Hello,

We sell outdoor toys under our own brand and have them made under contract. For next season we want a radio-controlled model airplane with the look of a long-winged surveillance drone: slim straight wings, a bulged nose and a V tail. It is for teenagers and adults who have never flown before. We plan on 100,000 a year.

It will be flown over grass and playgrounds in calm weather. It should glide at 10 m/s or less, climb at 0.8 m/s or better on full power, and fly for 20 minutes on a charge with part throttle and glides. People will launch it by hand or from smooth pavement, pull it hard out of dives, and land it on one wheel. A blocked propeller must not burn anything out. Ready to fly it may weigh 125 g at most. On the shelf it has to look big, so we need at least 600 mm of span, yet everything must pack into our carton, 430 x 210 x 120 mm inside.

It has to use our standard battery: one lithium polymer cell, 3.7 V, 450 mAh, 35 x 20 x 9 mm, 11.7 g, on a lead with a two-pole plug of 2 mm pitch. The buyer takes it out to charge it. Our 2.4 GHz transmitter must control the airplane out to 120 m.

The buyer puts the airplane together without tools, and can change a broken wing, tail or wheel leg at home the same way.

Our price aim is 11 US dollars ex works, with battery but without transmitter and charger. The factory is a toy moulder. Its tools take two side slides at most, and assembly is by hand at benches, with no time to trim airplanes one by one.

Please send us a proposal.

Kind regards,
Product manager, outdoor toys

## Design

## What the flying asks for

I size for 110 g, an estimate that includes wires and glue.

- **Glide.** At a lift coefficient of 0.6 and 4.7 dm² of wing, v = √(2 × 1.08 N / (1.225 × 0.047 × 0.6)) = 7.9 m/s.
- **Pull-out.** I take 5 g. Each wing half lifts 2.7 N, centred 146 mm out, so the root bends with 0.39 N m.
- **Landing.** I take 3 g on one main wheel: 3.2 N.
- **Energy.** The cell holds 0.45 Ah × 3.7 V = 1.67 Wh. Twenty minutes leave a mean of 5 W.

## Steering without moving surfaces

| Question | Option | Outcome |
|---|---|---|
| Steering | One motor, servos, hinged surfaces | Servos, rods and horns cost money, and each airplane needs trimming by hand. Loses |
| | Two motors, steered by their difference | One more 5 g motor, no surfaces to trim. Chosen |
| Wing | One piece, 430 mm to suit the carton | Misses the 600 mm span. For the same area its aspect ratio is 3.9 instead of 9.3, with 2.4 times the induced drag. Loses |
| | Two plug-in halves | Chosen |
| Fuselage | Solid foam | π/4 × 43 × 42 × 380 mm at 150 g/L is about 81 g. Loses |
| | Two foam shells, 3 mm thick | About 25 g. Chosen |

The price aim decides the first row. The motors stand 111 mm out on the trailing edge, where a nose-first landing spares the propellers. With one at full throttle and the other off, they yaw the airplane with 0.16 N × 0.111 m = 0.018 N m. A gyro on the board is to damp yaw through the same motors.

## Propeller and motor

Each 56 mm propeller sits directly on the 1 mm shaft of an 8.5 x 20 mm coreless motor. I estimate 0.27 N standing and 0.16 N at 7 m/s. Ideally, 0.27 N from this disc takes 1.8 W. The motor gives 1.1 mN m × 3,194 rad/s = 3.5 W at 30,500 rpm, so a propeller efficiency of about 50% is enough. The 28 mm pitch advances at 14 m/s, well above flying speed.

The motor's bushes take the thrust. As a pusher, the propeller is driven further onto its shaft. The can snaps into a nylon cradle glued under the wing. With the propeller blocked, the motor twists with about 4 mN m, so the cradle must hold the can with 0.004 / 0.00425 = 0.9 N of friction; whether it does once heat has relaxed it is to be tested. The can may reach 80 °C on lasting full throttle, so the cradle leaves its underside and most of its rear third bare. A finger could burn there, so the board's firmware, which isn't in the model yet, has to ease the throttle back while the can is still safe to touch; how soon has to be tested before release, and long climbs will suffer.

## A wing that comes apart

The foam needs 3 mm of wall, and at 150 g/L a filled section is too heavy. The underside is therefore hollowed by up to 5.4 mm at the root, which saves about 8 g a half.

A 2 mm carbon rod in each half plugs 17 mm deep into a glass-filled nylon joiner. At 0.39 N m the rod sees 390 / 0.785 = 500 MPa, and such rods bear about 1,500. The joiner, at its bore ends, sees 390 / 11 = 35 MPa, of about 100 when damp. The bores set dihedral and sweep, so nobody adjusts them.

A polypropylene clip holds the wing down with two pairs of hooks. At 5 g the body hangs on them with about 3.4 N. The barbs' catches slope at 35°; at 15° a pair would need 20 N to pull out without friction, which is stiff for some hands, and would lock at a friction coefficient of 0.3, since tan 15° is only 0.27. Sprung in, a pair's legs press outward with about 5.4 N, so it lets go at 5.4 / tan 35° = 7.7 N without friction, and at about 16 N with a friction coefficient of 0.3. A landing on one wheel pulls at one leg of each pair with an estimated 2.5 N, and a leg holds at least 3.9 N. A similar clip, the hump, holds the tail, which plugs into its seat without glue.

## Balance

The balance point lies at 29% of the mean chord. The cell sits 124 mm ahead of it (11.7 × 124 = 1,450 g mm) and offsets the tail, about 9.5 g at 140 mm behind. The cell's snug pocket keeps it there.

## Legs and wheels

One 1.2 mm spring wire carries both main wheels, and another the nose wheel. On one main wheel, 3.2 N × 46.8 mm / 0.17 mm³ gives 880 MPa, and about 1,100 on the inside of its bend. Spring-hard 301 wire yields at about 1,300 MPa, so it bears one such landing; many are to be tested. The legs snap into sockets in the belly. The ventral fin clears the floor by 13 mm, the propellers by 44 mm.

## Belly, board and wires

One plate carries the board, the switch opening and the battery door. The door's pins snap into cradles from outside; these take the two side slides that the factory allows.

Each motor's leads run in a groove under the wing, unseen from above, and drop through the saddle to a connector. The right wing has a plug and the left a socket, so they can't be swapped. The battery socket hangs on slack leads behind the door. The antenna is a 31 mm quarter-wave wire inside the foam, away from the cell.

Full throttle draws 2 × 1.75 = 3.5 A. Each motor has a self-resetting fuse that holds 2 A, against about 6 A for a blocked propeller.

## Materials and processes at 100,000 a year

| Pieces | Material | Process | What it asks of the shape |
|---|---|---|---|
| Fuselage shells, wings, V tail | foam | steam moulding | 3 mm walls, 1 to 3° draft |
| Tyres | foam | moulding | parted round the tread |
| Wing clip, hump, propellers | PP | injection moulding | hooks reached without slides |
| Clip and gear sockets, belly plate, door, hubs | ABS | injection moulding | about 1 mm walls; slides only in the plate |
| Motor holders, wheel retainers | PA6 | injection moulding | lips that spring off the core |
| Wing joiner | PA6-GF30 | injection moulding, then drilling | solid arms for two slanting bores |
| Gear wires | stainless spring steel 301 | wire bending | one 2 mm bend radius |
| Control board | FR4 | etched and soldered | two layers, 0.8 mm |

Motors, rods, cell, connectors, switch, light and screws are bought.

## Bench first, buyer last

1. Glue the gear sockets into the lower shell and the clip sockets into the upper one, then join the shells.
2. Screw the tested board to the belly plate, glue the plate on, and snap in the door.
3. Glue rod and motor holder into each wing. Snap in the motor, press on the propeller, lay the leads.
4. Slide the hubs onto the wires, press the tyres onto the hubs, and press on the retainers.
5. The buyer joins the wing halves, plugs in the motors, snaps on the wing clip, plugs in the tail, snaps in hump and legs, and puts in the charged battery.

The same joints serve for repair. The board screws can be reached through the saddle and the front clip socket.

## Check against the brief

Keeping small children from the cell is missed: the model that follows still lacks the door's second catch. This holds up its release, because someone could be hurt.

| Target | Verdict |
|---|---|
| Glide 10 m/s or less | Calculated 7.9 m/s; to be tested |
| Climb 0.8 m/s | Estimated 1 m/s until the board eases the throttle back; to be tested |
| 20 minutes | Not shown: a mean of 5 W empties the cell. By my estimates level flight needs (0.32 − 1.08 / 7) × 7 = 1.16 W of thrust power, 23% of that, but full throttle yields only 0.32 × 7 / 13 = 17%. The draw at part throttle has to be worked out, and propeller or motor changed if it exceeds 5 W; to be tested. Full throttle alone, if the board never eased it back, would last 0.45 / 3.5 h = 7.7 minutes |
| Hand or pavement launch | To be tested |
| Hard pull-out, one-wheel landing | Rods, joiner and wire hold by the sums above; foam, glue, clips and gear sockets are to be tested |
| Blocked propeller | Fused; cut-off time to be tested |
| 125 g | Met: rated 93 g, my fuller tally about 110 g |
| 600 mm span | Met: 660 mm |
| Carton | Each piece fits, the longest at 414 mm; packing pattern to be tested |
| Standard battery, removable | Size and removal met: pocket 37 x 21 x 10 mm. Whether its plug is a BT2.0, as drawn, and whether it bears 3.5 A must be asked of the client |
| 120 m control | To be tested |
| Tool-free assembly and repair | Assembly met: wing, tail and legs plug and snap. Pulling the clips off by hand, at 8 to 16 N a pair of hooks, and the legs, at 5 to 11 N, to be tested |
| Two slides, no trimming | Slides met; flying untrimmed to be tested |
| 11 dollars | Not costed; parts, moulding and bench time have to be priced before release. No servos, few screws and final assembly by the buyer serve it |

Weak spots, all still open:

- The battery door opens at about 6 N without a tool. A toy standard that asks for a screw there would not be met. To keep small children from the cell, the door needs a second catch that must be held open at the same time. Its place and its spring have to be worked out; whether the hinge pins withstand a child's pull, and whether the toy standards where it is sold accept such a door, have to be checked.
- One millimetre of shift in the balance point changes the glide speed by an estimated 0.3 m/s. Weight limits for the foam pieces have to be worked out from this.
- A wheel retainer at its loose limit, once damp and relaxed, may hold only about 16 N. The pull of a sideways landing has to be worked out, and the bore tightened if that is more.

design.py (build123d, millimetres) builds the pieces and their assembly, and ends with product, the parts list, where each made piece names the folder of its shop programs. Its other words: bodies: what moves as one, the first standing still; joins: how the copies of a body hold; joints: a tree, each at 0 in the pose drawn; after: joints that move first; holds_by: the pair that keeps a setting, or hand, or load; lifted: off the floor for this move; stops: copies that meet at the end of a range; rolls: how it runs on the floor; cables: drawn only; order: each copy with the way it comes from, and how far; show: about six seconds of the product at work; along: threaded on before the wire is fixed; limbs: a latch, tab or flap that bends as part of its piece; yearly: how many are made in a year; spec: the ratings, loads, sizes and flows of such a product; drives: what moves each axis; balances: it walks, flies, swims or balances; tolerances: datums, sizes and fits that matter, by piece. Part 1 of 2:

FILE: design.py
import functools
import math
from bisect import bisect
from itertools import accumulate

from build123d import *

# Airframe coordinates: x along the right wing, y toward the nose, z up from the fuselage's parting plane.

AXIS_HEIGHT = 52  # of the parting plane, with the wheels on the floor
FOAM_DRAFT, OPENING_DRAFT, DRAFT, RIB_DRAFT = 1.5, 3, 1, 0.6
WALL, CLIP_WALL, FOAM_WALL, BULKHEAD = 1, 0.8, 3, 3.4  # of ABS, PP and foam
ROOT_R = 0.4  # of inside corners in mouldings
VENT_D, VENT_DEPTH = 4.5, 0.2  # marks of the steam vents in the foam
LINE_R, CREASE_R = 0.45, 0.7  # moulded panel lines

# Fuselage: y, half width, height, depth, fullness above and below (2 is an ellipse)
FUSELAGE_ROWS = [
    (-240, 10.5, 10.5, 10.5, 2, 2),
    (-235, 12.7, 12.7, 12.7, 2, 2),
    (-223, 16.2, 16.2, 16.2, 2, 2),
    (-205, 19, 18.5, 18.5, 2.1, 2.1),
    (-150, 21, 20, 20, 2.4, 2.6),
    (-95, 21, 21.5, 20.5, 2.7, 3.4),
    (-25, 21.5, 22.5, 20.5, 2.6, 3.5),
    (20, 22, 23, 20.5, 2.3, 3.5),
    (60, 22.5, 24.5, 20.5, 2.2, 3.5),
    (100, 22, 25.5, 20.5, 2.1, 3.5),
]
NOSE_Y = 174
HOLLOW_REAR, HOLLOW_FRONT = -231, 157  # the ends are solid
PEG_Y, PEG_D, PEG_L = (-235.5, 163), 4, 3  # locate the upper shell on the lower
WING_BULKHEAD_Y, TONGUE_DEPTH, SADDLE_OPENING = -58, 3, 13.8
TAIL_RINGS, RING_R = FUSELAGE_ROWS[1:3], 0.6
FUSELAGE_VENTS = [(-7.5, -228.5), (7.5, -228.5), (-9, -114), (9, -114), (0, -126), (0, 98)]
END_MARK_D = 3  # the filler's mark in the middle of the flat end
FIN_ROWS = [(-12, -158, -212, 4.6), (-38, -184, -205, 3.8), (-39, -185, -204.5, 3)]  # ventral fin: z, front, rear, thickness

# Wing, in its own coordinates: the root's leading edge at the origin, the edges of its underside on z = 0
WING_Y, WING_Z = -2, 12
DIHEDRAL, INCIDENCE = 3.5, 2
ROOT_CHORD, ROOT_THICK, ROOT_END = 94.5, 9, 21
FLAP_END, CREASE, HALF_SPAN = 190, 302, 330.5
WING_ROWS = [  # x, leading edge, trailing edge, thickness, height of the underside
    (0, 0, -ROOT_CHORD, ROOT_THICK, 0),
    (ROOT_END, 0, -ROOT_CHORD, ROOT_THICK, 0),
    (FLAP_END, -15.5, -81, 7.2, 0),
    (CREASE, -24, -75, 6, -2.8),
]
TIP_ROWS = [WING_ROWS[-1], (312, -24.5, -76.5, 5.8, -3.4), (320, -25.5, -78, 5.5, -3.9), (326, -30, -79, 4.8, -4.3), (329, -40, -79.5, 4.2, -4.6), (HALF_SPAN, -56, -79, 3.6, -4.8)]
WING_EDGE, WING_NOSE = 3, 1.5  # thickness of the trailing edge, and height of the leading edge; this foam needs 3 mm of wall behind a rounded edge
WING_CROWN = [(0.02, 0.36), (0.07, 0.68), (0.15, 0.92), (0.27, 1), (0.45, 0.85), (0.65, 0.56), (0.85, 0.23)]  # share of the chord, share of the rise
WING_TOE, WING_THIN = 0.05, 3.6  # share of the chord where the camber begins; a section this thick has none
WING_CAMBER = [(0.15, 0.65), (0.27, 1), (0.45, 0.95), (0.65, 0.64), (0.85, 0.25)]  # of the underside
HINGE_LINES = [((ROOT_END + 1, -79), (FLAP_END - 1, -68)), ((FLAP_END + 3, -68), (CREASE - 2, -62))]
FLAP_LINES, FLAP_CHORD = (66, FLAP_END + 1), 12.5
LAMP_LINE = [(318, -28), (319, -34), (321, -39), (326.5, -41)]
WING_VENTS = [(33, -85), (72, -83), (196, -74), (226, -72), (269, -70), (320, -68), (30, -57), (61, -58), (61, -33), (93, -39), (126, -42), (186, -52), (219, -52), (249, -52), (279, -51), (313, -49)]
ROOT_GAP = 0.1  # from the centre plane to each root
SPAR_D, SPAR_LENGTH, SPAR_FROM, SPAR_Y, SPAR_Z, SPAR_SWEEP, SPAR_DIP = 2, 160, 1.5, -10, 3, 3.7, 0.25  # carbon rod in a groove, under 3 mm of foam
JOINER_HALF, JOINER_KEEL, JOINER_GRIP, JOINER_BORE, JOINER_MOUTH = 2.2, 2.6, 17, 2.05, 2.6  # both rods plug into it; it bears 1.4 N m, a little more than they do
JOINER_KEY_HALF, JOINER_KEY_FRONT, JOINER_KEY_THICK, JOINER_PLAY = 4, 5.5, 2, 0.05  # a flat tab under both roots keeps it from turning
JOINER_NOTCH = (-16, -10.2, 12.4)  # in the saddle's rims: rear, front, floor
LEAD_Y, LEAD_BEND, LEAD_FROM, LEAD_Z, LEAD_RISE, LEAD_GROOVE, LEAD_D = -31, 8, 3, 4.7, 0.6, 2.2, 1  # the groove of the motor leads, AWG 26

# Motors and propellers; a motor's z runs aft along its shaft from the can's face
MOTOR_X, MOTOR_Y, MOTOR_Z = 111, -89.5, 4.2  # on the wing
MOTOR_D, MOTOR_L, SHAFT_D, SHAFT_OUT, MOTOR_NOSE_D, MOTOR_LEAD_X = 8.5, 20, 1, 5, 3, 1.7  # 8520 coreless motor
HOLDER_REAR, HOLDER_BORE, HOLDER_THROAT, HOLDER_R = 7.5, 8.28, 7.86, 5.45  # a nylon spring clip, open below and behind: the can reaches 80 C at lasting full throttle
HOLDER_FLANGE_HALF, HOLDER_FLANGE, HOLDER_TAB_HALF, HOLDER_TAB_Z, MOTOR_PLAY = 8.5, 1, 2, 2.8, 0.3
NACELLE_FULL = 2.4
NACELLE_ROWS = [(-84, 9.2, 11.2, 1.7), (-72, 9.5, 9.8, 3.3), (-58, 8.7, 7, 4.8), (-44, 6.8, 4, 5.4), (-31, 3.5, 2, 5.2)]  # y, half width, height, base
PROP_D, PROP_PLANE = 56, 4.9
PROP_HUB_D, PROP_HUB_FROM, PROP_HUB_TO = 3.8, 1, 7
PROP_BORE, PROP_BORE_LIMITS = 0.97, [-0.05, 0.01]  # press fit on the smooth 1 mm shaft; the thrust pushes it further on
PROP_PITCH, BLADE_ROOT_ANGLE = 28, 23  # about 0.27 N standing on 1.75 A, and 0.16 N at 7 m/s
BLADE_PLAN = [  # radius, leading edge, trailing edge, thickness
    (1, 1.1, -1.1, 1.5),
    (4.5, 2.6, -2.6, 1.3),
    (8, 3.9, -3.9, 1.2),
    (12, 4.5, -4.5, 1.1),
    (16, 4.5, -4.4, 1),
    (20, 4.3, -4, 1),
    (23.5, 4, -3.5, 0.9),
    (26, 2.7, -3.1, 0.9),
    (PROP_D / 2, 0, -2.2, 0.8),
]
BLADE_ROWS = [(radius, lead, trail, min(BLADE_ROOT_ANGLE, math.degrees(math.atan(PROP_PITCH / (math.tau * radius)))), thick) for radius, lead, trail, thick in BLADE_PLAN]
BLADE_SECTION = [(1, 0), (0.85, 0.4), (0.3, 0.5), (-0.4, 0.48), (-0.88, 0.36), (-1, 0)]  # share of the half chord, share of the thickness
PROP_ANGLES = {1: 106, -1: 38}

# V-tail, one moulding, in airframe coordinates
# Its section is symmetric and level. With the centre of mass at 29% of the mean chord, the airplane then glides at about 8 m/s
# (lift coefficient 0.6, static margin 17%), and climbs at 1 m/s on full throttle
TAIL_ANGLE, TAIL_Z = 30, -2.7  # the chord plane meets the centre plane at this height
TAIL_ROWS = [  # x, leading edge, trailing edge, rise above the chord; the root flares into the fuselage
    (12, -140.5, -208, 10),
    (16, -141, -208, 6.5),
    (20, -141.5, -208, 4),
    (26, -142, -207.5, 2.4),
    (80, -149.5, -204.5, 1.9),
    (135, -157.5, -201, 1.9),
    (138, -159.5, -200.5, 1.4),
]
TAIL_BELOW = 1.8  # the underside's depth below the chord
TAIL_CROWN = [(0.03, 0.84), (0.12, 1), (0.3, 1), (0.6, 1), (0.9, 1), (0.98, 0.8)]
TAIL_HINGE_LINE = [(27, -193), (80, -187.5), (135, -182)]
TRIM_X, TRIM_LINE = 51, (-191.5, -197.5)
TIP_NOTCH_X, TIP_NOTCH = 119, (-196, -201)
TRIM_HORN_Y, TRIM_HORN_SIZE = -202, (1.6, 3.4, 1.5)  # a small blister on the trailing edge: its half width, half length and height
TAIL_VENTS = [(32, -165), (70, -167), (110, -168), (31, -199), (66, -197), (111, -191)]
TAIL_SEAT_Z, TAIL_SEAT_FRONT, TAIL_SEAT_REAR = 5, -139, -209.5
TAIL_TABS, TAIL_TAB_LENGTH, TAIL_TAB_DEPTH = [(17.3, -149), (15.5, -196)], 8, 4  # they plug in between the seat's walls: outer x, y

# Hump, the clip that holds the tail on its seat: y, half width, height above its base
HUMP_BASE, HUMP_FULL, HUMP_FRONT = 12, 3, -130
HUMP_PLUG_Y, HUMP_PLUG_LENGTH = (-202, -150), 5  # foam plugs on the tail's back take side knocks
HUMP_ROWS = [(-219, 6.5, 8.5), (-205, 8.7, 12), (-180, 10, 14.5), (-160, 10.8, 15)]

# Wing clip: a tongue at each end, and the flank that stands on the wing as x, y
TONGUE_HALF, TONGUE_ROUND, CLIP_FRONT, CLIP_REAR = 10.5, 1.5, 15.3, -104.3
CLIP_FLANK = [(16, -2.3), (12.6, -6.5), (9.9, -13), (9, -20), (10.2, -34), (13.3, -51), (15.8, -68), (17.5, -83), (18.6, -96)]
KEY_X, KEYS, KEY_Z, KEY_SLOT = 6, [(-50, -41), (-76, -67)], 13, 1  # blades that pass through the wing roots: rear, front

# Hooks of both clips, and the sockets that they catch under
SOCKET_Y = {"front": 8.5, "rear": -100, "tail": -168}
SOCKET_HALF, SOCKET_LENGTH, SOCKET_TOP, SOCKET_HIGH, SOCKET_WALL = 12.1, 10.6, 4, 4, 1.3
SOCKET_LEDGE = 0.5  # of the two bulkheads that hold a socket
HOOK_LENGTH, HOOK_OUT, HOOK_IN, HOOK_TAPER = 6, 10.7, 9.3, 1.2  # at the catch
BARB, BARB_LENGTH, BARB_HIGH, HUMP_HOOK_TOP = 0.8, 4.4, 3, 18.8
HOOK_WEB_Z, RELEASE_ANGLE = 10.5, 35  # a pair of hooks goes in with 5 N, and is pulled out with 8 to 16 N
CATCH_Z = SOCKET_TOP - SOCKET_HIGH

# Openings in the belly: half width, rear, front, z of the top
BELLY_Z = -18.5  # the flat that the belly plate and the gear sockets are glued to
BOARD_BAY = (11.9, -18, 49, -14)
PLUG_ROOM = (9, 48, 66.5, -8.5)
LEAD_WAY = (4, 65, 73, -8.5)  # through the wall that stops the battery
BATTERY_POCKET = (10.5, 71, 108, -8.5)
LATCH_ROOM = (5.5, 107, 117.5, -4)
BATTERY_PINCH, PINCH_LENGTH = 9.7, 10  # two pads of the pocket's walls press the cell's edges
GEAR_RIB_REAR, GEAR_RIB_FRONT, GEAR_RIB_TOP, TONGUE_ROOM = 6, 4.8, -11, 2.9  # ribs round the gear sockets, with room for the tongue to spring

# Belly plate and battery door
PLATE_HALF, PLATE_REAR, PLATE_FRONT, PLATE_ROUND = 14.5, -22, 124, 4
DOOR_HALF, HINGE_Y, DOOR_FRONT, DOOR_GAP = 11.3, 52, 115.8, 0.25
PIN_D, PIN_END, PIN_PLAY, RAIL_BEAD = 2, 14, 0.1, 0.4
CRADLE_THROAT, CRADLE_DEPTH = 1.75, 1.3  # the pins snap in from outside, once the plate is glued
HINGE_Z = BELLY_Z - WALL - PIN_PLAY - PIN_D / 2  # outside the plate, so that the door folds right back
LATCH_HALF, LATCH_ROOT, LATCH_TOP, LATCH_R, LATCH_WALL, LATCH_BARB, LATCH_TAB = 5, 110.4, -10.5, 2.1, 1.45, 1.05, 2.2  # it lets go at about 6 N
LATCH_Y, LATCH_SWING = LATCH_ROOT + 2.3, 8  # its head passes the plate's edge by 0.4 as the door swings
DOOR_OVERTRAVEL = 0.6  # the barb dips as it springs back, so the door's free end goes this far past flush to click shut
DOOR_ROOM = (DOOR_HALF + DOOR_GAP, BATTERY_POCKET[1], DOOR_FRONT + 1, BELLY_Z + DOOR_OVERTRAVEL)  # its recess in the foam
GUARD_HALF, GUARD_FRONT, GUARD_HIGH, GUARD_ROUND = 6, 121.5, 2.6, 3  # inside of the rim that keeps grass off the latch's tab
BATTERY_SIZE, BATTERY_BOARD = (20, 35, 9), 4
BATTERY_Y = (BATTERY_POCKET[1] + BATTERY_POCKET[2]) / 2

# Control board; places on it are from its middle
BOARD_W, BOARD_L, BOARD_THICK, BOARD_ROUND, BOARD_Y, BOARD_Z = 23, 56, 0.8, 1.5, 12, -14.2
BOARD_SCREWS, BOARD_HOLE = [(0, -24.5), (3.3, -3.3)], 1.7  # a driver reaches them through the saddle and the front clip socket
SCREW_D, SCREW_L, SCREW_HEAD_D, SCREW_HEAD_H, POST_D, PILOT_D, PILOT_DEPTH = 1.4, 4, 2.7, 1.15, 3.4, 1.1, 4
REST_Y, REST_IN = (-20, 20), 10  # ribs under the board's edges
MOTOR_PADS, MOTOR_PAD_PITCH, MOTOR_HOLE = (7.1, -25.2), 3.7, 0.7  # middle of the right pair; a bead of glue over the joints takes the pull
SWITCH_AT, SWITCH_SIZE, SWITCH_PITCH, SWITCH_HOLE = (0, -7.5), (8.5, 3.7, 3.5), 2.5, 0.9
LEVER_SIZE, LEVER_TRAVEL = (2, 1.5, 3), 2
LED_AT, LED_D, LED_PITCH, LED_HOLE = (8.5, -7), 3, 2.54, 0.9
SUPPLY_PADS, SUPPLY_HOLE = [(0, -17.2), (0, -13)], 0.85  # plus and minus
RELIEF_SPOTS, RELIEF_HOLE, SUPPLY_D = [(8.4, 24), (6, 24)], 1.4, 1.2  # the supply leads are threaded through the board
ANTENNA_PAD, ANTENNA_HOLE, ANTENNA_L = (-5, 25), 0.7, 31  # a quarter wave at 2.4 GHz
BT_SOCKET, BT_PLUG, BT_DEPTH, BT_PITCH = (7, 9, 4), (5.6, 8, 2.8), 4, 2  # BT2.0 connectors of battery and motors
BT_MATED = BT_SOCKET[1] + BT_PLUG[1] - BT_DEPTH
PLUG_GRIP = 0.04  # of each plug in its socket
BT_Y, BT_Z = 58, 3  # the socket hangs on its leads over the door, and is drawn out through it to plug the battery in
# The motors' connectors lie under the wing on 70 mm leads, and are drawn out through the saddle to be plugged.
# The right wing carries a plug and the left wing a socket, so that they can't be swapped
MOTOR_BT_X, MOTOR_BT_Y, MOTOR_BT_Z = 6, -47.5, -3

# Landing gear
WHEEL_D, WHEEL_W, TYRE_ROUND = 22, 7, 2
TRACK, MAIN_GEAR_Y = 109, -96
NOSE_GEAR_Y = 130
WIRE_D, WIRE_BEND, LOOP_HALF, KNEE_Z, ANKLE = 1.2, 2, 7.7, -23, 6
AXLE_Z = WHEEL_D / 2 - AXIS_HEIGHT
HUB_D, HUB_FLANGE_D, HUB_BOSS_D, HUB_BORE, HUB_IN, HUB_OUT, TYRE_BORE = 9, 11, 3.6, 1.45, 5.5, 1, 8.5
RETAINER_D, RETAINER_L, RETAINER_BORE, RETAINER_DEPTH, END_PLAY = 3.6, 4.8, 1.1, 4, 0.3  # a nylon cap, pressed on
RETAINER_BORE_LIMITS = [-0.02, 0.04]  # tight on the wire at both limits
AXLE_END = HUB_OUT + END_PLAY + RETAINER_DEPTH
GEAR_FLANGE, GEAR_SLOT_W, GEAR_SLOT_DEPTH = (22, 8, 1.2), 1.4, 12
GEAR_SLOT_HALF = LOOP_HALF + WIRE_D / 2 + 0.2
GEAR_TONGUE_HALF, GEAR_SLIT, GEAR_TONGUE_ROOT, GEAR_BARB, GEAR_BARB_HALF = 4.5, 1.3, 3, 0.7, 2.5
GEAR_BARB_Z = GEAR_SLOT_DEPTH - 0.8  # its catch falls from here at 45 degrees, so that the gear pulls out with 5 to 11 N
LOOP_Z = BELLY_Z + GEAR_SLOT_DEPTH - WIRE_D / 2

WING_ROOT = Pos(0, WING_Y, WING_Z) * Rot(INCIDENCE, 0, 0)
DIHEDRALS = {side: Rot(0, -side * DIHEDRAL, 0) for side in (1, -1)}
WINGS = {side: WING_ROOT * turn for side, turn in DIHEDRALS.items()}
ON_FLOOR = (Align.CENTER, Align.CENTER, Align.MIN)
HANGING = (Align.CENTER, Align.CENTER, Align.MAX)


def slope(degrees):
    return math.tan(math.radians(degrees))


def between(a, b, count):
    return [a + (b - a) * k / (count - 1) for k in range(count)]


def oblong(half, rear, front, z, radius=0, x=0):
    """A level rectangle."""
    with BuildSketch(Plane.XY.offset(z)) as sketch:
        with Locations((x, (rear + front) / 2)):
            RectangleRounded(2 * half, front - rear, radius) if radius else Rectangle(2 * half, front - rear)
    return sketch.sketch


def drafted(half, rear, front, z, to, draft, radius=0, x=0):
    """A block with that outline at z, which widens by the draft on its way to the other height."""
    more = abs(to - z) * slope(draft)
    return Solid.make_loft([oblong(half + m, rear - m, front + m, h, radius and radius + m, x).wire() for m, h in ((0, z), (more, to))], ruled=True)


def section(y, half, top, bottom, full_top, full_bottom, base=0):
    """The outline across the airframe at y. Both halves lean in from the base plane by the draft."""
    edges = []
    for high, power in ((top, full_top), (-bottom, full_bottom)):
        if not high:
            edges.append(Edge.make_line((half, y, base), (-half, y, base)))
            continue
        lean = slope(FOAM_DRAFT) * abs(high)
        turns = [k * math.pi / 400 for k in range(401)]
        rise = [math.sin(t) ** (2 / power) if 0 < k < 400 else 0 for k, t in enumerate(turns)]
        fine = [Vector((half - lean * r) * math.copysign(abs(math.cos(t)) ** (2 / power), math.cos(t)), y, base + high * r) for t, r in zip(turns, rise)]
        run = [0, *accumulate((b - a).length for a, b in zip(fine, fine[1:]))]
        spots = [(bisect(run, s := run[-1] * k / 12) - 1, s) for k in range(1, 12)]
        points = [fine[0], *(fine[i] + (fine[i + 1] - fine[i]) * ((s - run[i]) / (run[i + 1] - run[i])) for i, s in spots), fine[-1]]
        ways = [Vector(-lean, 0, way * high).normalized() * (run[-1] / 12) for way in (1, -1)]
        edges.append(Edge.make_spline(points, ways, parameters=list(range(13)), scale=False))
    return Wire(edges)


def even(rows, count):
    """Rows at even steps, on curves that pass through the given ones and never overshoot them."""
    steps = [math.hypot(b[0] - a[0], max(abs(v - u) for u, v in zip(a[1:], b[1:]))) for a, b in zip(rows, rows[1:])]
    rates = [[(v - u) / h for u, v in zip(a, b)] for a, b, h in zip(rows, rows[1:], steps)]
    slopes = [rates[0], *([2 * p * q / (p + q) if p * q > 0 else 0 for p, q in zip(a, b)] for a, b in zip(rates, rates[1:])), rates[-1]]
    out = []
    for i in range(count):
        s, k = i * sum(steps) / (count - 1), 0
        while k < len(steps) - 1 and s > steps[k]:
            s, k = s - steps[k], k + 1
        t, h = s / steps[k], steps[k]
        out.append([(1 + 2 * t) * (1 - t) ** 2 * a + t * (1 - t) ** 2 * h * p + t * t * (3 - 2 * t) * b + t * t * (t - 1) * h * q for a, b, p, q in zip(rows[k], rows[k + 1], slopes[k], slopes[k + 1])])
    return out


def dome(row, tip):
    """Rows that close a body from this row to its tip, growing rounder as they shrink."""
    y, half, top, bottom, full_top, full_bottom = row
    return [(y + (tip - y) * math.sqrt(1 - f * f), half * f, top * f, bottom * f * (2 - f), 2 + (full_top - 2) * f * f, 2 + (full_bottom - 2) * f * f) for f in (0.98, 0.93, 0.85, 0.75, 0.6, 0.45, 0.3, 0.2, 0.1)]


def fuselage_rows():
    return even(FUSELAGE_ROWS + dome(FUSELAGE_ROWS[-1], NOSE_Y), 64)


@functools.cache
def fuselage_skin(inset=0, rear=-math.inf, front=math.inf, side=0):
    """The fuselage's outer body, or a length of it made smaller by inset. side 1 or -1 gives the upper or lower half, whose room reaches past the seam."""
    past = side * bool(inset)
    return Solid.make_loft([section(y, half - inset, (top - inset + past) * (side >= 0), (bottom - inset - past) * (side <= 0), *full, -past) for y, half, top, bottom, *full in fuselage_rows() if rear - 8 < y < front + 8])


@functools.cache
def hump_skin(inset=0):
    rows = [(y, half - inset, top - inset, 0, HUMP_FULL, 2) for y, half, top in HUMP_ROWS]
    rows[0] = (rows[0][0] + inset, *rows[0][1:])
    return Solid.make_loft([section(*row, HUMP_BASE) for row in even(rows + dome(rows[-1], HUMP_FRONT - 1.5 * inset), 24)])


def wing_crown(x, lead, trail, thick, under):
    """The upper curve of the wing's section."""
    base = lambda share: WING_NOSE + (WING_EDGE - WING_NOSE) * share
    rise = thick - base(max(WING_CROWN, key=lambda spot: spot[1])[0])
    points = [Vector(x, lead - (lead - trail) * share, under + base(share) + rise * part) for share, part in [(0, 0), *WING_CROWN]]
    points.append(Vector(x, trail + WING_EDGE / 3, under + WING_EDGE))
    spots = [0, *(math.sqrt(share) for share, _ in WING_CROWN), 1]
    return Edge.make_spline(points, [Vector(0, 0, 2.6 * rise), (points[-1] - points[-2]) / (1 - spots[-2])], parameters=spots, scale=False)


def wing_belly(x, lead, trail, thick, under):
    """The hollow lower curve of the wing's section, from behind the nose to the trailing edge."""
    camber = max(thick - WING_THIN, 0.1)
    points = [Vector(x, lead - (lead - trail) * share, under + camber * part) for share, part in [(WING_TOE, 0), *WING_CAMBER]]
    points.append(Vector(x, trail + WING_EDGE / 3, under))
    spots = [WING_TOE, *(share for share, _ in WING_CAMBER), 1]
    return Edge.make_spline(points, [Vector(0, trail - lead, 0), (points[-1] - points[-2]) / (1 - spots[-2])], parameters=spots, scale=False)


def wing_chin(x, lead, trail, thick, under):
    return Edge.make_bezier((x, lead, under + WING_NOSE), (x, lead, under), (x, lead - (lead - trail) * WING_TOE, under))


def wing_section(*row):
    x, _, trail, _, under = row
    crown, belly = wing_crown(*row), wing_belly(*row)
    return Wire([crown, Edge.make_three_point_arc(crown @ 1, (x, trail, under + WING_EDGE / 2), belly @ 1), belly, wing_chin(*row)])


@functools.cache
def wing_skin():
    return Solid.make_loft([wing_section(*row) for row in WING_ROWS], ruled=True).fuse(Solid.make_loft([wing_section(*row) for row in TIP_ROWS]))


def wing_edges(x):
    """The leading and the trailing edge of the wing at x."""
    a, b = next((a, b) for a, b in zip(WING_ROWS, WING_ROWS[1:]) if x <= b[0])
    return [a[k] + (b[k] - a[k]) * (x - a[0]) / (b[0] - a[0]) for k in (1, 2)]


def under_wing_roots(lift=0, reach=40):
    """All that lies below the upper surface of the two wing roots."""
    crown = wing_crown(-1, *WING_ROWS[0][1:4], lift)
    nose, tail, along = crown @ 0, crown @ 1, Vector(0, reach, 0)
    corners = [tail, tail - along, Vector(-1, tail.Y - reach, -2 * reach), Vector(-1, nose.Y + reach, -2 * reach), nose + along, nose]
    right = WINGS[1] * Solid.extrude(Face(Wire([crown, *Wire.make_polygon(corners, close=False).edges()])), (reach, 0, 0))
    return [right, right.mirror(Plane.YZ)]


def wing_saddle(high=22, reach=30):
    """All that lies above the underside of the two wing roots, between their edges."""
    row, lean = (0, *WING_ROWS[0][1:]), high * slope(FOAM_DRAFT + INCIDENCE)
    belly, chin = wing_belly(*row), wing_chin(*row)
    corners = [belly @ 1, Vector(0, -ROOT_CHORD, 0), Vector(0, -ROOT_CHORD - high * slope(OPENING_DRAFT - INCIDENCE + 0.2), high), Vector(0, lean, high), chin @ 0]
    outline = Wire([chin, belly, *Wire.make_polygon(corners, close=False).edges()])
    return WING_ROOT * Solid.make_loft([Pos(x, 0, abs(x) * slope(DIHEDRAL)) * outline for x in (-reach, 0, reach)], ruled=True)


def tail_height(x):
    return TAIL_Z + x * slope(TAIL_ANGLE)


def tail_section(x, lead, trail, rise):
    def side(high):
        body = math.copysign(min(abs(high), TAIL_BELOW), high)
        shape = [(0, 0), *((share, body * full + (high - body) * math.sin(math.pi * share) ** 0.7) for share, full in TAIL_CROWN), (1, 0)]
        return [Vector(x, lead - (lead - trail) * share, tail_height(x) + z) for share, z in shape], Vector(0, 0, 3.2 * body), Vector(0, 0, -3.5 * body)

    spots = [math.acos(1 - 2 * share) for share in (0, *(share for share, _ in TAIL_CROWN), 1)]
    (upper, *upper_ends), (lower, nose, tail) = side(rise), side(-min(rise, TAIL_BELOW))
    aft = (lower[4] - lower[2]) / (spots[4] - spots[2])  # where the underside's two curves meet
    curves = [(upper, upper_ends, spots), (lower[3:], (aft, tail), spots[3:]), (lower[:4], (nose, aft), spots[:4])]
    return Wire([Edge.make_spline(points, list(ends), parameters=steps, scale=False) for points, ends, steps in curves])


@functools.cache
def tail_skin():
    return Solid.make_loft([tail_section(*row) for row in even(TAIL_ROWS, 50)])


def on_skin(skin, x, y):
    """The point and the normal of a skin's upper surface."""
    hits = [(point, face) for face in skin.faces() for point, _ in face.find_intersection_points(Axis((x, y, 0), (0, 0, 1)))]
    point, face = max(hits, key=lambda hit: hit[0].Z)
    return point, face.normal_at(point)


def score(skin, spots, radius=LINE_R):
    """The cutter of a shallow round line that follows a skin's upper surface."""
    points = [point + normal * radius / 3 for point, normal in (on_skin(skin, *spot) for spot in spots)]
    path = Edge.make_spline(points) if len(points) > 2 else Edge.make_line(*points)
    way = path % 0
    return Solid.sweep(Face(Wire.make_circle(radius, Plane(path @ 0, x_dir=way.cross(Vector(0, 0, 1)).cross(way), z_dir=way))), path)


def vents(skin, spots):
    return [Solid.make_cone(VENT_D / 2, VENT_D / 2 + 1, 1, Plane(point - normal * VENT_DEPTH, z_dir=normal)) for point, normal in (on_skin(skin, *spot) for spot in spots)]


# ---- Foam pieces

def socket_outline(y, shrink=0):
    return SOCKET_HALF - shrink, y - SOCKET_LENGTH / 2 + shrink, y + SOCKET_LENGTH / 2 - shrink


def gear_socket_body(y=0, z=0):
    half, wall = GEAR_SLOT_HALF + WALL, GEAR_SLOT_W / 2 + WALL
    return drafted(half, y - wall, y + wall, z + GEAR_SLOT_DEPTH + WALL, z, DRAFT, 0.6)


def tail_rings():
    return [Solid.make_torus(radius + RING_R / 3, RING_R, Plane((0, y, 0), x_dir=(0, 0, -1), z_dir=(0, 1, 0))) for y, radius, *_ in TAIL_RINGS]


def bulkhead(rear, front, side, z=0):
    """A wall across a shell, which thickens from z toward the skin."""
    return drafted(30, rear, front, z, side * 30, DRAFT)


def pegs():
    return [Solid.make_cone(PEG_D / 2 + 0.1, PEG_D / 2 - 0.1, PEG_L + 1, Plane((0, y, 1), z_dir=(0, 0, -1))) for y in PEG_Y]


def end_mark():
    return Solid.make_cone(END_MARK_D / 2, END_MARK_D / 2 + 1, 1, Plane((0, FUSELAGE_ROWS[0][0] + VENT_DEPTH, 0), x_dir=(1, 0, 0), z_dir=(0, -1, 0)))


def tail_seat():
    return drafted(30, TAIL_SEAT_REAR, TAIL_SEAT_FRONT, TAIL_SEAT_Z, 30, OPENING_DRAFT)


@functools.cache
def upper_shell_cuts():
    """The wing saddle with the joiner's notch, the tail seat, and the openings for the wing clip's tongues."""
    cuts = [wing_saddle(), drafted(30, *JOINER_NOTCH, 30, OPENING_DRAFT), tail_seat()]
    cuts.append(drafted(HOOK_OUT, WING_Y - 1, CLIP_FRONT + 0.2, WING_Z + 4, 30, OPENING_DRAFT, 0.5))
    return [*cuts, drafted(HOOK_OUT + BARB, CLIP_REAR, WING_Y - ROOT_CHORD + 2, WING_Z + 3, 30, OPENING_DRAFT, 0.5)]


@functools.cache
def upper_shell_outside():
    with BuildPart() as shell:
        add(fuselage_skin(side=1))
        for cut in (*upper_shell_cuts(), tail_rings(), end_mark(), vents(fuselage_skin(side=1), FUSELAGE_VENTS)):
            add(cut, mode=Mode.SUBTRACT)
        add(pegs())
        # two bulkheads reach into the lower shell and line up its walls
        for y in (SOCKET_Y["front"] + SOCKET_LENGTH / 2 + BULKHEAD / 2, SOCKET_Y["rear"] - SOCKET_LENGTH / 2 - BULKHEAD / 2):
            half = min(fuselage_rows(), key=lambda row: abs(row[0] - y))[1] - FOAM_WALL - 0.3
            add(drafted(half, y - BULKHEAD / 2 + 0.15, y + BULKHEAD / 2 - 0.15, -TONGUE_DEPTH, 0.5, FOAM_DRAFT))
    return shell.part


@functools.cache
def upper_shell_room():
    with BuildPart() as room:
        add(fuselage_skin(FOAM_WALL, HOLLOW_REAR, HOLLOW_FRONT, 1))
        add(drafted(SADDLE_OPENING, SOCKET_Y["rear"] + SOCKET_LENGTH / 2 + 1, WING_Y - 1, 25, 2, FOAM_DRAFT))
        walls = [(-260, HOLLOW_REAR), (HOLLOW_FRONT, 200), (WING_BULKHEAD_Y, WING_BULKHEAD_Y + FOAM_WALL)]
        for end, y in SOCKET_Y.items():
            near, far = SOCKET_LENGTH / 2 - SOCKET_LEDGE, SOCKET_LENGTH / 2 + BULKHEAD
            walls += [(y + near, y + far), (y - far - FOAM_WALL * (end == "front"), y - near)]  # the one under the leading edge is thicker
        add([bulkhead(*wall, 1, -2) for wall in walls], mode=Mode.SUBTRACT)
        for y in SOCKET_Y.values():
            add(drafted(*socket_outline(y), SOCKET_TOP, -1, DRAFT, 1))
    return room.part


def make_upper_fuselage():
    with BuildPart() as shell:
        add(upper_shell_outside())
        add(upper_shell_room(), mode=Mode.SUBTRACT)
    return shell.part


def battery_pocket():
    ceiling = BATTERY_POCKET[3]
    with BuildPart() as pocket:
        add(drafted(*BATTERY_POCKET, -25, OPENING_DRAFT, 1))
        for side in WINGS:
            add(drafted(2, BATTERY_Y - PINCH_LENGTH / 2, BATTERY_Y + PINCH_LENGTH / 2, ceiling + 1, -26, -FOAM_DRAFT, 1, side * (BATTERY_PINCH + 2)), mode=Mode.SUBTRACT)
    return pocket.part


@functools.cache
def lower_shell_cuts():
    """The flats on the belly, its openings and the pockets of the gear sockets."""
    cuts = [drafted(30, PLATE_REAR - 0.2, NOSE_GEAR_Y + GEAR_FLANGE[1] / 2 + 0.2, BELLY_Z, -25, 45)]
    cuts.append(drafted(30, MAIN_GEAR_Y - GEAR_FLANGE[1] / 2 - 0.2, MAIN_GEAR_Y + GEAR_FLANGE[1] / 2 + 0.2, BELLY_Z, -25, 45))
    cuts += [battery_pocket(), *(drafted(*room, -25, OPENING_DRAFT, 1) for room in (BOARD_BAY, PLUG_ROOM, LEAD_WAY, LATCH_ROOM, DOOR_ROOM))]
    for y in (MAIN_GEAR_Y, NOSE_GEAR_Y):
        cuts += [gear_socket_body(y, BELLY_Z), drafted(GEAR_TONGUE_HALF + GEAR_SLIT, y - TONGUE_ROOM, y, GEAR_RIB_TOP + 1, -25, FOAM_DRAFT)]
    return cuts


@functools.cache
def lower_shell_outside():
    with BuildPart() as shell:
        add(fuselage_skin(side=-1))
        for z, front, rear, thick in FIN_ROWS:
            with BuildSketch(Plane.XY.offset(z)):
                with Locations((0, (front + rear) / 2)):
                    SlotOverall(front - rear, thick, rotation=90)
        loft(ruled=True)
        add([*tail_rings(), end_mark()], mode=Mode.SUBTRACT)
        for cut in lower_shell_cuts():
            add(cut, mode=Mode.SUBTRACT)
    return shell.part


@functools.cache
def lower_shell_room():
    half, _, front, ceiling = BATTERY_POCKET
    with BuildPart() as room:
        add(fuselage_skin(FOAM_WALL, HOLLOW_REAR, HOLLOW_FRONT, -1))
        walls = [bulkhead(-260, HOLLOW_REAR, -1, 2), bulkhead(HOLLOW_FRONT, 200, -1, 2)]
        walls.append(drafted(half + FOAM_WALL, PLUG_ROOM[2] - 0.5, front + FOAM_WALL, ceiling + FOAM_WALL, -25, OPENING_DRAFT, 2))  # roof and walls of the battery's pocket
        walls += [bulkhead(y - GEAR_RIB_REAR, y + GEAR_RIB_FRONT, -1, GEAR_RIB_TOP) for y in (MAIN_GEAR_Y, NOSE_GEAR_Y)]
        walls += [bulkhead(back, ahead, -1, BELLY_Z + FOAM_WALL) for back, ahead in ((PLATE_REAR - 5, HOLLOW_FRONT + 5), (MAIN_GEAR_Y - 9, MAIN_GEAR_Y + 9))]
        walls.append(bulkhead(front, DOOR_ROOM[2] + FOAM_WALL, -1, DOOR_ROOM[3] + FOAM_WALL))  # the floor over the door's recess
        for wall in walls:
            add(wall, mode=Mode.SUBTRACT)
        add(pegs())
    return room.part


def make_lower_fuselage():
    with BuildPart() as shell:
        add(lower_shell_outside())
        add(lower_shell_room(), mode=Mode.SUBTRACT)
    return shell.part


def arch(half, top, depth):
    """An upright section with a round top, which flares on its way down."""
    flare = depth * slope(FOAM_DRAFT)
    with BuildSketch() as sketch:
        with BuildLine():
            ThreePointArc((half, top - half), (0, top), (-half, top - half))
            Polyline((-half, top - half), (-half - flare, top - half - depth), (half + flare, top - half - depth), (half, top - half))
        make_face()
    return sketch.sketch


def spar_line(side=1):
    """The spar's root end on the wing, with x along the rod."""
    return Pos(side * SPAR_FROM, SPAR_Y, SPAR_Z) * Rot(0, 0, 90 - side * (90 + SPAR_SWEEP)) * Rot(0, SPAR_DIP, 0)


def joiner_arm(play=0, deeper=0):
    """The joiner's right half with its tab, along x from the rod's end; larger and deeper, it is its pocket in the wing."""
    with BuildPart() as arm:
        extrude(Plane.YZ.offset(-JOINER_KEY_HALF - 1).location * arch(JOINER_HALF + play, JOINER_HALF + play, JOINER_KEEL + deeper), JOINER_KEY_HALF + 1 + JOINER_GRIP + 6 * play)
        add(drafted(JOINER_KEY_HALF + 4 * play, 0, JOINER_KEY_FRONT + 4 * play, JOINER_KEY_THICK - JOINER_KEEL + play, -JOINER_KEEL - deeper, FOAM_DRAFT, 1))
    return arm.part


def lead_plane():
    """The leads lie in this plane, whose origin is the corner of their way ahead of the motor."""
    return Pos(MOTOR_X, LEAD_Y, LEAD_Z) * Rot(0, LEAD_RISE, 0)


def lead_groove():
    start, half, depth = MOTOR_Y + MOTOR_L + 8 - LEAD_Y, LEAD_GROOVE / 2, 4
    with BuildPart() as cut:
        with BuildLine():
            FilletPolyline((0, start), (0, 0), (LEAD_FROM - MOTOR_X, 0), radius=LEAD_BEND)
        with BuildSketch(Plane.XZ.offset(-start)):
            foot = half + depth * slope(FOAM_DRAFT)
            Polygon((-foot, -depth), (foot, -depth), (half, LEAD_D / 2 + 0.1), (-half, LEAD_D / 2 + 0.1), align=None)
        sweep()
    return lead_plane() * cut.part


def wing_top_cuts():
    """The slots for the clip's keys."""
    return [drafted(KEY_SLOT / 2, rear - WING_Y - 0.2, front - WING_Y + 0.3, 0, ROOT_THICK + 1, DIHEDRAL + 0.5, 0, KEY_X + 0.3) for rear, front in KEYS]


@functools.cache
def wing_bottom_cuts():
    """The motor pocket, the way of its leads, and the groove of spar and joiner."""
    shoulder = MOTOR_Y + MOTOR_L + WALL + 0.6
    across = lambda y: Plane((MOTOR_X, y, 0), x_dir=(1, 0, 0), z_dir=(0, -1, 0))
    with BuildPart() as cuts:
        extrude(across(shoulder) * arch(HOLDER_R, MOTOR_Z + HOLDER_R, 6), MOTOR_L + 7)
        loft([across(shoulder - 0.5) * arch(3.2, MOTOR_Z + 2.5, 5), across(shoulder + 12) * arch(2, MOTOR_Z + 1.2, 5)])
        extrude(spar_line() * Plane.YZ.offset(-0.5).location * arch(SPAR_D / 2 + 0.02, SPAR_D / 2 + 0.02, 4), SPAR_LENGTH + 1)
        add(spar_line() * joiner_arm(JOINER_PLAY, 2))
    return cuts.part


@functools.cache
def make_right_wing():
    skin = wing_skin()
    with BuildPart() as wing:
        add(skin)
        lines = [score(skin, line) for line in (*HINGE_LINES, LAMP_LINE)]
        for x in FLAP_LINES:
            trail = wing_edges(x)[1]
            lines.append(score(skin, [(x, y) for y in between(trail + FLAP_CHORD, trail + 1, 3)]))
        lead, trail = wing_edges(CREASE)
        lines.append(score(skin, [(CREASE - 0.2, lead - (lead - trail) * share) for share in (*(share for share, _ in WING_CROWN), 0.98)], CREASE_R))
        add(lines + vents(skin, WING_VENTS), mode=Mode.SUBTRACT)
        # the motor's blister, and under it the pad for the holder's flange
        with Locations((MOTOR_X, 0, 0)):
            add(Solid.make_loft([section(y, half, top, 0, NACELLE_FULL, 2, base) for y, half, top, base in NACELLE_ROWS]))
        for z, ahead in ((0, MOTOR_L + WALL), (WING_EDGE + 1.4, MOTOR_L + 12)):
            with BuildSketch(Plane.XY.offset(z)):
                add(oblong(HOLDER_FLANGE_HALF + z / 10, MOTOR_Y + 4 + 2 * z, MOTOR_Y + ahead + 1, 0, 1, MOTOR_X))
        loft()
        split(bisect_by=Plane((ROOT_GAP, 0, 0), z_dir=(1, 0, -slope(DIHEDRAL))))
        add(wing_top_cuts(), mode=Mode.SUBTRACT)
        add(wing_bottom_cuts(), mode=Mode.SUBTRACT)
        add(lead_groove(), mode=Mode.SUBTRACT)
    return wing.part


def make_left_wing():
    return mirror(make_right_wing(), Plane.YZ)


def tail_panel():
    """The right half of the V, with its moulded lines."""
    skin = tail_skin()
    with BuildPart() as panel:
        add(skin)
        lines = [score(skin, [(x, y) for y in between(*ends, 3)]) for x, ends in ((TRIM_X, TRIM_LINE), (TIP_NOTCH_X, TIP_NOTCH))]
        add([score(skin, TAIL_HINGE_LINE), *lines, *vents(skin, TAIL_VENTS)], mode=Mode.SUBTRACT)
        point, normal = on_skin(skin, TRIM_X, TRIM_HORN_Y)
        wide, long, high = TRIM_HORN_SIZE
        for level, size in ((-0.6, 1), (high, 0.5)):
            with BuildSketch(Plane(point + normal * level, x_dir=Vector(0, 1, 0).cross(normal), z_dir=normal)):
                SlotOverall(2 * long * size, 2 * wide * size, rotation=90)
        loft()
    return panel.part


def tail_root_room():
    """The hollow of the root. Two ribs cross it, which tie the panels together and stand on the bulkheads of the hump's socket."""
    y, near = SOCKET_Y["tail"], SOCKET_LENGTH / 2
    with BuildPart() as room:
        add(fuselage_skin(FOAM_WALL, TAIL_SEAT_REAR - 8, TAIL_SEAT_FRONT + 8, 1))
        add([bulkhead(rear, rear + FOAM_WALL, 1, TAIL_SEAT_Z - 1) for rear in (y + near, y - near - FOAM_WALL)], mode=Mode.SUBTRACT)
    return room.part


def tail_tabs():
    with BuildPart() as tabs:
        for (outer, y), side in ((tab, side) for tab in TAIL_TABS for side in WINGS):
            add(drafted(FOAM_WALL / 2, y - TAIL_TAB_LENGTH / 2, y + TAIL_TAB_LENGTH / 2, TAIL_SEAT_Z - TAIL_TAB_DEPTH, 20, OPENING_DRAFT, 0, side * (outer - FOAM_WALL / 2)))
        chamfer(tabs.edges().filter_by(Axis.Y).group_by(Axis.Z)[0], 0.8)
        add(fuselage_skin(FOAM_WALL / 2, TAIL_SEAT_REAR - 8, TAIL_SEAT_FRONT + 8, 1), mode=Mode.INTERSECT)
    return tabs.part


@functools.cache
def make_v_tail():
    panel, y, half = tail_panel(), SOCKET_Y["tail"], HOOK_LENGTH / 2 + 0.35
    with BuildPart() as tail:
        # the root fills the fuselage's tail seat, flush with its back
        add(fuselage_skin(0, TAIL_SEAT_REAR, TAIL_SEAT_FRONT, 1))
        add(tail_seat(), mode=Mode.INTERSECT)
        for at in HUMP_PLUG_Y:
            add(hump_skin(CLIP_WALL + 0.2) & drafted(12, at - HUMP_PLUG_LENGTH / 2, at + HUMP_PLUG_LENGTH / 2, 27, HUMP_BASE + 1, OPENING_DRAFT))
        add(panel)
        add(panel.mirror(Plane.YZ))
        split(bisect_by=Plane.XY.offset(TAIL_SEAT_Z))
        add(tail_root_room(), mode=Mode.SUBTRACT)
        add(tail_tabs())
        # the way of the hump's hooks; the foam gives to let the barbs pass
        add(drafted(HOOK_OUT - 0.2, y - half, y + half, HUMP_HOOK_TOP + 2, TAIL_SEAT_Z - 1, OPENING_DRAFT), mode=Mode.SUBTRACT)
    return tail.part


def make_tyre():
    with BuildPart() as tyre:
        Cylinder(WHEEL_D / 2, WHEEL_W)
        fillet(tyre.edges().filter_by(GeomType.CIRCLE), TYRE_ROUND)
        Hole(TYRE_BORE / 2)
    return tyre.part


# ---- Clips and their sockets

def hook_pair(y, top):
    """Two legs that reach down from top, tied by a web, with barbs that face outward and whose catch slopes by the release angle."""
    rise, tip = top - CATCH_Z, CATCH_Z - BARB_HIGH
    catch = lambda x: CATCH_Z + (SOCKET_HALF - SOCKET_WALL - x) * slope(RELEASE_ANGLE)
    with BuildPart() as hooks:
        for z, inner, outer, half in ((tip, HOOK_IN + 0.1, HOOK_OUT + 0.03, HOOK_LENGTH / 2), (top, HOOK_IN - rise * slope(HOOK_TAPER), HOOK_OUT - rise * slope(RIB_DRAFT), HOOK_LENGTH / 2 + rise * slope(DRAFT))):
            with BuildSketch(Plane.XY.offset(z)):
                with Locations(((inner + outer) / 2, y)):
                    Rectangle(outer - inner, 2 * half)
        loft()
        with BuildSketch(Plane.XZ.offset(-y)):
            root, peak = HOOK_IN + 0.5, HOOK_OUT + BARB
            Polygon((root, catch(root)), (root, tip + 0.5), (HOOK_OUT, tip + 0.5), (peak, CATCH_Z - 0.8), (peak, catch(peak)), align=None)
        extrude(amount=BARB_LENGTH / 2, both=True)
        chamfer(hooks.edges().filter_by(Axis.Y).group_by(Axis.Z)[0].sort_by(Axis.X)[-1], 0.4)
        mirror(about=Plane.YZ)
        add(drafted(HOOK_IN, y - CLIP_WALL / 2 - 0.03, y + CLIP_WALL / 2 + 0.03, HOOK_WEB_Z, top, RIB_DRAFT))
    return hooks.part


def clip_flank(inset):
    """The wing clip's right flank, moved inward."""
    curve = Edge.make_spline([Vector(*point) for point in CLIP_FLANK])
    return [Vector(*point) + curve.tangent_at(Vector(*point)).cross(Vector(0, 0, 1)) * inset for point in CLIP_FLANK]


def clip_inside(inset, reach=12):
    """The plan of the room between the wing clip's flanks; it runs out at both ends."""
    flank = clip_flank(inset)
    with BuildSketch() as plan:
        with BuildLine():
            Spline(*flank)
            Polyline(flank[-1], (flank[-1].X, CLIP_REAR - reach), (0, CLIP_REAR - reach), (0, CLIP_FRONT + reach), (flank[0].X, CLIP_FRONT + reach), flank[0])
        make_face()
        mirror(about=Plane.YZ)
    return plan.sketch


@functools.cache
def make_wing_clip():
    skin = lambda inset: fuselage_skin(inset, CLIP_REAR, CLIP_FRONT)
    (_, front), (_, rear) = CLIP_FLANK[0], CLIP_FLANK[-1]
    with BuildPart() as room:
        extrude(clip_inside(CLIP_WALL), 30)
        add(skin(CLIP_WALL), mode=Mode.INTERSECT)
    with BuildPart() as legs:
        for y in (SOCKET_Y["front"], SOCKET_Y["rear"]):
            add(hook_pair(y, 24))
        for (back, ahead), x in ((key, side * KEY_X) for key in KEYS for side in WINGS):
            add(drafted(CLIP_WALL / 2, back, ahead, KEY_Z, 24, RIB_DRAFT, 0, x))
        add(skin(CLIP_WALL / 2), mode=Mode.INTERSECT)
    with BuildPart() as clip:
        with BuildSketch(Plane.XY.offset(CATCH_Z)) as plan:
            with BuildLine():
                Spline(*CLIP_FLANK)
                Polyline(CLIP_FLANK[-1], (TONGUE_HALF, rear), (TONGUE_HALF, CLIP_REAR), (0, CLIP_REAR), (0, CLIP_FRONT), (TONGUE_HALF, CLIP_FRONT), (TONGUE_HALF, front), CLIP_FLANK[0])
            make_face()
            mirror(about=Plane.YZ)
            fillet([corner for corner in plan.vertices() if abs(corner.X) > 1 and not CLIP_REAR + 1 < corner.Y < CLIP_FRONT - 1], TONGUE_ROUND)
        extrude(amount=30)
        add(skin(0), mode=Mode.INTERSECT)
        add(room.part, mode=Mode.SUBTRACT)
        for root in under_wing_roots():
            add(root, mode=Mode.SUBTRACT)
        add(legs.part)
    return clip.part


@functools.cache
def make_hump():
    y = SOCKET_Y["tail"]
    with BuildPart() as legs:
        add(hook_pair(y, 28))
        add(hump_skin(CLIP_WALL / 2).fuse(drafted(15, y - 5, y + 5, HUMP_HOOK_TOP, CATCH_Z - BARB_HIGH - 1, DRAFT)), mode=Mode.INTERSECT)
    with BuildPart() as hump:
        add(hump_skin())
        add(fuselage_skin(0, HUMP_ROWS[0][0], HUMP_FRONT), mode=Mode.SUBTRACT)
        add(hump_skin(CLIP_WALL), mode=Mode.SUBTRACT)
        add(legs.part)
    return hump.part


def make_clip_socket():
    with BuildPart() as socket:
        add(drafted(*socket_outline(0), SOCKET_HIGH, 0, DRAFT, 1))
        add(drafted(*socket_outline(0, SOCKET_WALL), 0, SOCKET_HIGH, DRAFT, ROOT_R), mode=Mode.SUBTRACT)
        chamfer(socket.faces().sort_by(Axis.Z)[-1].inner_wires()[0].edges(), 0.4)
    return socket.part


# ---- Drive

def holder_length(rear=HOLDER_REAR, half=HOLDER_FLANGE_HALF + 1):
    """The holder's two ends, which lean in from its flanges."""
    lean = (HOLDER_R + MOTOR_Z) * slope(OPENING_DRAFT)
    return drafted(half, rear + lean, MOTOR_L + WALL, HOLDER_R, -MOTOR_Z - 2 * WALL, OPENING_DRAFT)


def holder_spine():
    """The strip along the top of the can, from its face to the clip."""
    return drafted(HOLDER_TAB_HALF, -MOTOR_PLAY - WALL, HOLDER_REAR + 2, HOLDER_R, HOLDER_TAB_Z, OPENING_DRAFT)

def make_motor_holder():
    """Lies as on the wing, with the middle of the can's face at the origin; the motor snaps in from below."""
    bore, throat, foot = HOLDER_BORE / 2, HOLDER_THROAT / 2, -MOTOR_Z - HOLDER_FLANGE
    lip, mouth = -math.sqrt(bore**2 - throat**2), MOTOR_D / 2 + 0.15
    with BuildPart() as holder:
        with BuildSketch(Plane.XZ):
            add(arch(HOLDER_R, HOLDER_R, MOTOR_Z))
            with Locations((0, foot + HOLDER_FLANGE / 2)):
                Rectangle(2 * HOLDER_FLANGE_HALF, HOLDER_FLANGE)
        extrude(amount=MOTOR_L + 3, both=True)
        add(holder_length().fuse(holder_spine()), mode=Mode.INTERSECT)
        with BuildSketch(Plane.XZ) as seat:
            with BuildLine():
                ThreePointArc((throat, lip), (0, bore), (-throat, lip))
                Polyline((-throat, lip), (-mouth, lip - 1.7), (-mouth - 0.05, foot), (mouth + 0.05, foot), (mouth, lip - 1.7), (throat, lip))
            make_face()
        extrude(Pos(0, -MOTOR_PLAY, 0) * seat.sketch, MOTOR_L + MOTOR_PLAY, dir=(0, 1, 0), mode=Mode.SUBTRACT)
        # of the front wall only the top stays, which takes the thrust and lets the leads pass
        extrude(Pos(0, MOTOR_L - 1, 0) * seat.sketch.split(Plane.XY.offset(HOLDER_TAB_Z), Keep.BOTTOM), 4, dir=(0, 1, 0), mode=Mode.SUBTRACT)
    return holder.part


def blade_plane(radius, angle):
    """The plane of a blade's section, with x along the chord toward the leading edge."""
    return Plane((radius, 0, PROP_PLANE), x_dir=(0, 1, -slope(angle)), z_dir=(1, 0, 0))


def blade_section(radius, lead, trail, angle, thick):
    plane, middle, half = blade_plane(radius, angle), (lead + trail) / 2, (lead - trail) / 2
    turn = [(u, v, math.acos(u)) for u, v in BLADE_SECTION] + [(u, -v, math.tau - math.acos(u)) for u, v in BLADE_SECTION[-2::-1]]
    points = [plane.from_local_coords((middle + u * half, v * thick)) for u, v, _ in turn[:-1]]
    return Wire([Edge.make_spline(points, periodic=True, parameters=[at for *_, at in turn])])


@functools.cache
def make_right_propeller():
    """Turns about +z and blows toward +z."""
    with BuildPart() as propeller:
        with BuildSketch(Plane.XZ):
            hub = PROP_HUB_D / 2
            with BuildLine():
                Polyline((0, PROP_HUB_TO), (0, PROP_HUB_FROM), (hub - 0.1, PROP_HUB_FROM), (hub, PROP_PLANE), (hub - 0.05, PROP_HUB_TO - 0.8))
                RadiusArc((hub - 0.05, PROP_HUB_TO - 0.8), (hub - 0.85, PROP_HUB_TO), -0.8)
                Line((hub - 0.85, PROP_HUB_TO), (0, PROP_HUB_TO))
            make_face()
        revolve()
        with PolarLocations(0, 2):
            add(Solid.make_loft([blade_section(*row) for row in BLADE_ROWS]))
        with Locations(Location((0, 0, PROP_HUB_FROM), (180, 0, 0))):
            CounterSinkHole(PROP_BORE / 2, PROP_BORE / 2 + 0.3, SHAFT_OUT - PROP_HUB_FROM, 90)
    return propeller.part


def make_left_propeller():
    return mirror(make_right_propeller(), Plane.XZ)


def make_motor_can():
    with BuildPart() as can:
        Cylinder(MOTOR_D / 2, MOTOR_L, align=HANGING)
        fillet(can.edges().group_by(Axis.Z)[-1], 0.4)
        with Locations((0, 0, 0.2)):
            Cylinder(MOTOR_NOSE_D / 2, 0.6)  # front bush
        with Locations((0, 0, -MOTOR_L)):
            Cylinder(MOTOR_D / 2 - 0.5, 0.8, mode=Mode.SUBTRACT)  # the brush cap lies inside the rim
        with PolarLocations(MOTOR_D * 0.3, 3, 90):
            Hole(0.35, 0.6)
        with Locations((0, 0, 0.5)):
            Hole(SHAFT_D / 2 + 0.03, MOTOR_L - 1.5)
    return can.part


def make_motor_shaft():
    with BuildPart() as shaft:
        with Locations((0, 0, SHAFT_OUT)):
            Cylinder(SHAFT_D / 2, SHAFT_OUT + MOTOR_L - 3, align=HANGING)
        chamfer(shaft.edges().group_by(Axis.Z)[-1], 0.1)
    return shaft.part


def make_wing_spar():
    with BuildPart() as spar:
        Cylinder(SPAR_D / 2, SPAR_LENGTH, align=ON_FLOOR)
        chamfer(spar.edges().filter_by(GeomType.CIRCLE), 0.3)
    return spar.part


def joiner_axis(side=1):
    """A rod's end in the joiner, with x along the rod."""
    return DIHEDRALS[side] * spar_line(side)


def joiner_blank():
    with BuildPart() as blank:
        add(joiner_axis() * joiner_arm())
        split(bisect_by=Plane.YZ)
        mirror(about=Plane.YZ)
    return blank.part


def joiner_mouth(side):
    """The mouth of a bore, with z out along the rod."""
    return joiner_axis(side) * Pos(JOINER_GRIP, 0, 0) * Rot(0, 90, 0)


def make_wing_joiner():
    """Its two bores, drilled in a jig, set the dihedral and the sweep of the rods."""
    with BuildPart() as joiner:
        add(joiner_blank())
        with Locations(*[joiner_mouth(side) for side in WINGS]):
            CounterSinkHole(JOINER_BORE / 2, JOINER_MOUTH / 2, JOINER_GRIP, 90)
    return joiner.part


# ---- Belly plate and battery door

def on_board(spot):
    return spot[0], spot[1] + BOARD_Y


def make_belly_plate():
    outside, high, cradle = BELLY_Z - WALL, BOARD_Z - BELLY_Z, PIN_D / 2 + PIN_PLAY
    throat, foot = CRADLE_THROAT / 2, HINGE_Z - CRADLE_DEPTH
    lip = -math.sqrt(cradle**2 - throat**2)
    with BuildPart() as plate:
        add(drafted(PLATE_HALF - 0.1, PLATE_REAR + 0.1, PLATE_FRONT - 0.1, outside, BELLY_Z, 5, PLATE_ROUND))
        # stiff rails beside the door, and cradles for its pins, which are shut toward the glue
        add(drafted(PLATE_HALF - 0.3, HINGE_Y + 4, DOOR_FRONT, outside - RAIL_BEAD, outside, 10))
        add(drafted(PLATE_HALF - 0.3, HINGE_Y - cradle - WALL, HINGE_Y + cradle + WALL, foot, outside, DRAFT))
        with BuildSketch(Plane.YZ):
            with Locations((HINGE_Y, HINGE_Z)):
                Circle(cradle)
                Polygon((-throat, 0), (-throat, lip), (-cradle, -CRADLE_DEPTH), (cradle, -CRADLE_DEPTH), (throat, lip), (throat, 0), align=None)
        extrude(amount=PLATE_HALF, both=True, mode=Mode.SUBTRACT)
        # the guard round the latch's tab, with room for a fingertip
        add(drafted(GUARD_HALF + WALL, DOOR_FRONT - 2 * GUARD_ROUND, GUARD_FRONT + WALL, outside - GUARD_HIGH, outside, 10, GUARD_ROUND + WALL))
        add(drafted(GUARD_HALF, DOOR_FRONT - 2 * GUARD_ROUND, GUARD_FRONT, outside, outside - GUARD_HIGH, OPENING_DRAFT, GUARD_ROUND), mode=Mode.SUBTRACT)
        extrude(oblong(DOOR_HALF + DOOR_GAP, HINGE_Y - DOOR_GAP - PIN_PLAY, DOOR_FRONT + DOOR_GAP, HINGE_Z), 5, both=True, mode=Mode.SUBTRACT)
        extrude(oblong(DOOR_HALF + DOOR_GAP, HINGE_Y - 5, HINGE_Y, outside), -5, mode=Mode.SUBTRACT)
        # posts and rests of the board; the rests also centre the plate in the bay
        with Locations(*[(*on_board(spot), BELLY_Z) for spot in BOARD_SCREWS]):
            Cone(POST_D / 2 + high * slope(DRAFT), POST_D / 2, high, align=ON_FLOOR)
        with Locations(*[(*on_board(spot), BOARD_Z) for spot in BOARD_SCREWS]):
            CounterSinkHole(PILOT_D / 2, PILOT_D / 2 + 0.3, PILOT_DEPTH, 90)
        half = (BOARD_BAY[0] + 0.3 - REST_IN) / 2
        for y, side in ((y + BOARD_Y, side) for y in REST_Y for side in WINGS):
            add(drafted(half, y - WALL / 2, y + WALL / 2, BOARD_Z, BELLY_Z, DRAFT, 0, side * (REST_IN + half)))
        with BuildSketch(Plane.XY.offset(BELLY_Z)):
            with Locations(on_board(SWITCH_AT)):
                RectangleRounded(LEVER_SIZE[0] + LEVER_TRAVEL + 1, LEVER_SIZE[1] + 1, 0.5)
            with Locations(on_board(LED_AT)):
                Circle(LED_D / 2 + 0.3)
        extrude(amount=-WALL, mode=Mode.SUBTRACT)
    return plate.part


def latch_width():
    """The latch's two sides, drafted both ways from the door."""
    upper, lower = (drafted(LATCH_HALF, LATCH_ROOT - 5, DOOR_FRONT + 5, BELLY_Z - WALL / 2, z, -OPENING_DRAFT) for z in (LATCH_TOP + 3, BELLY_Z - LATCH_TAB - 2))
    return upper.fuse(lower)
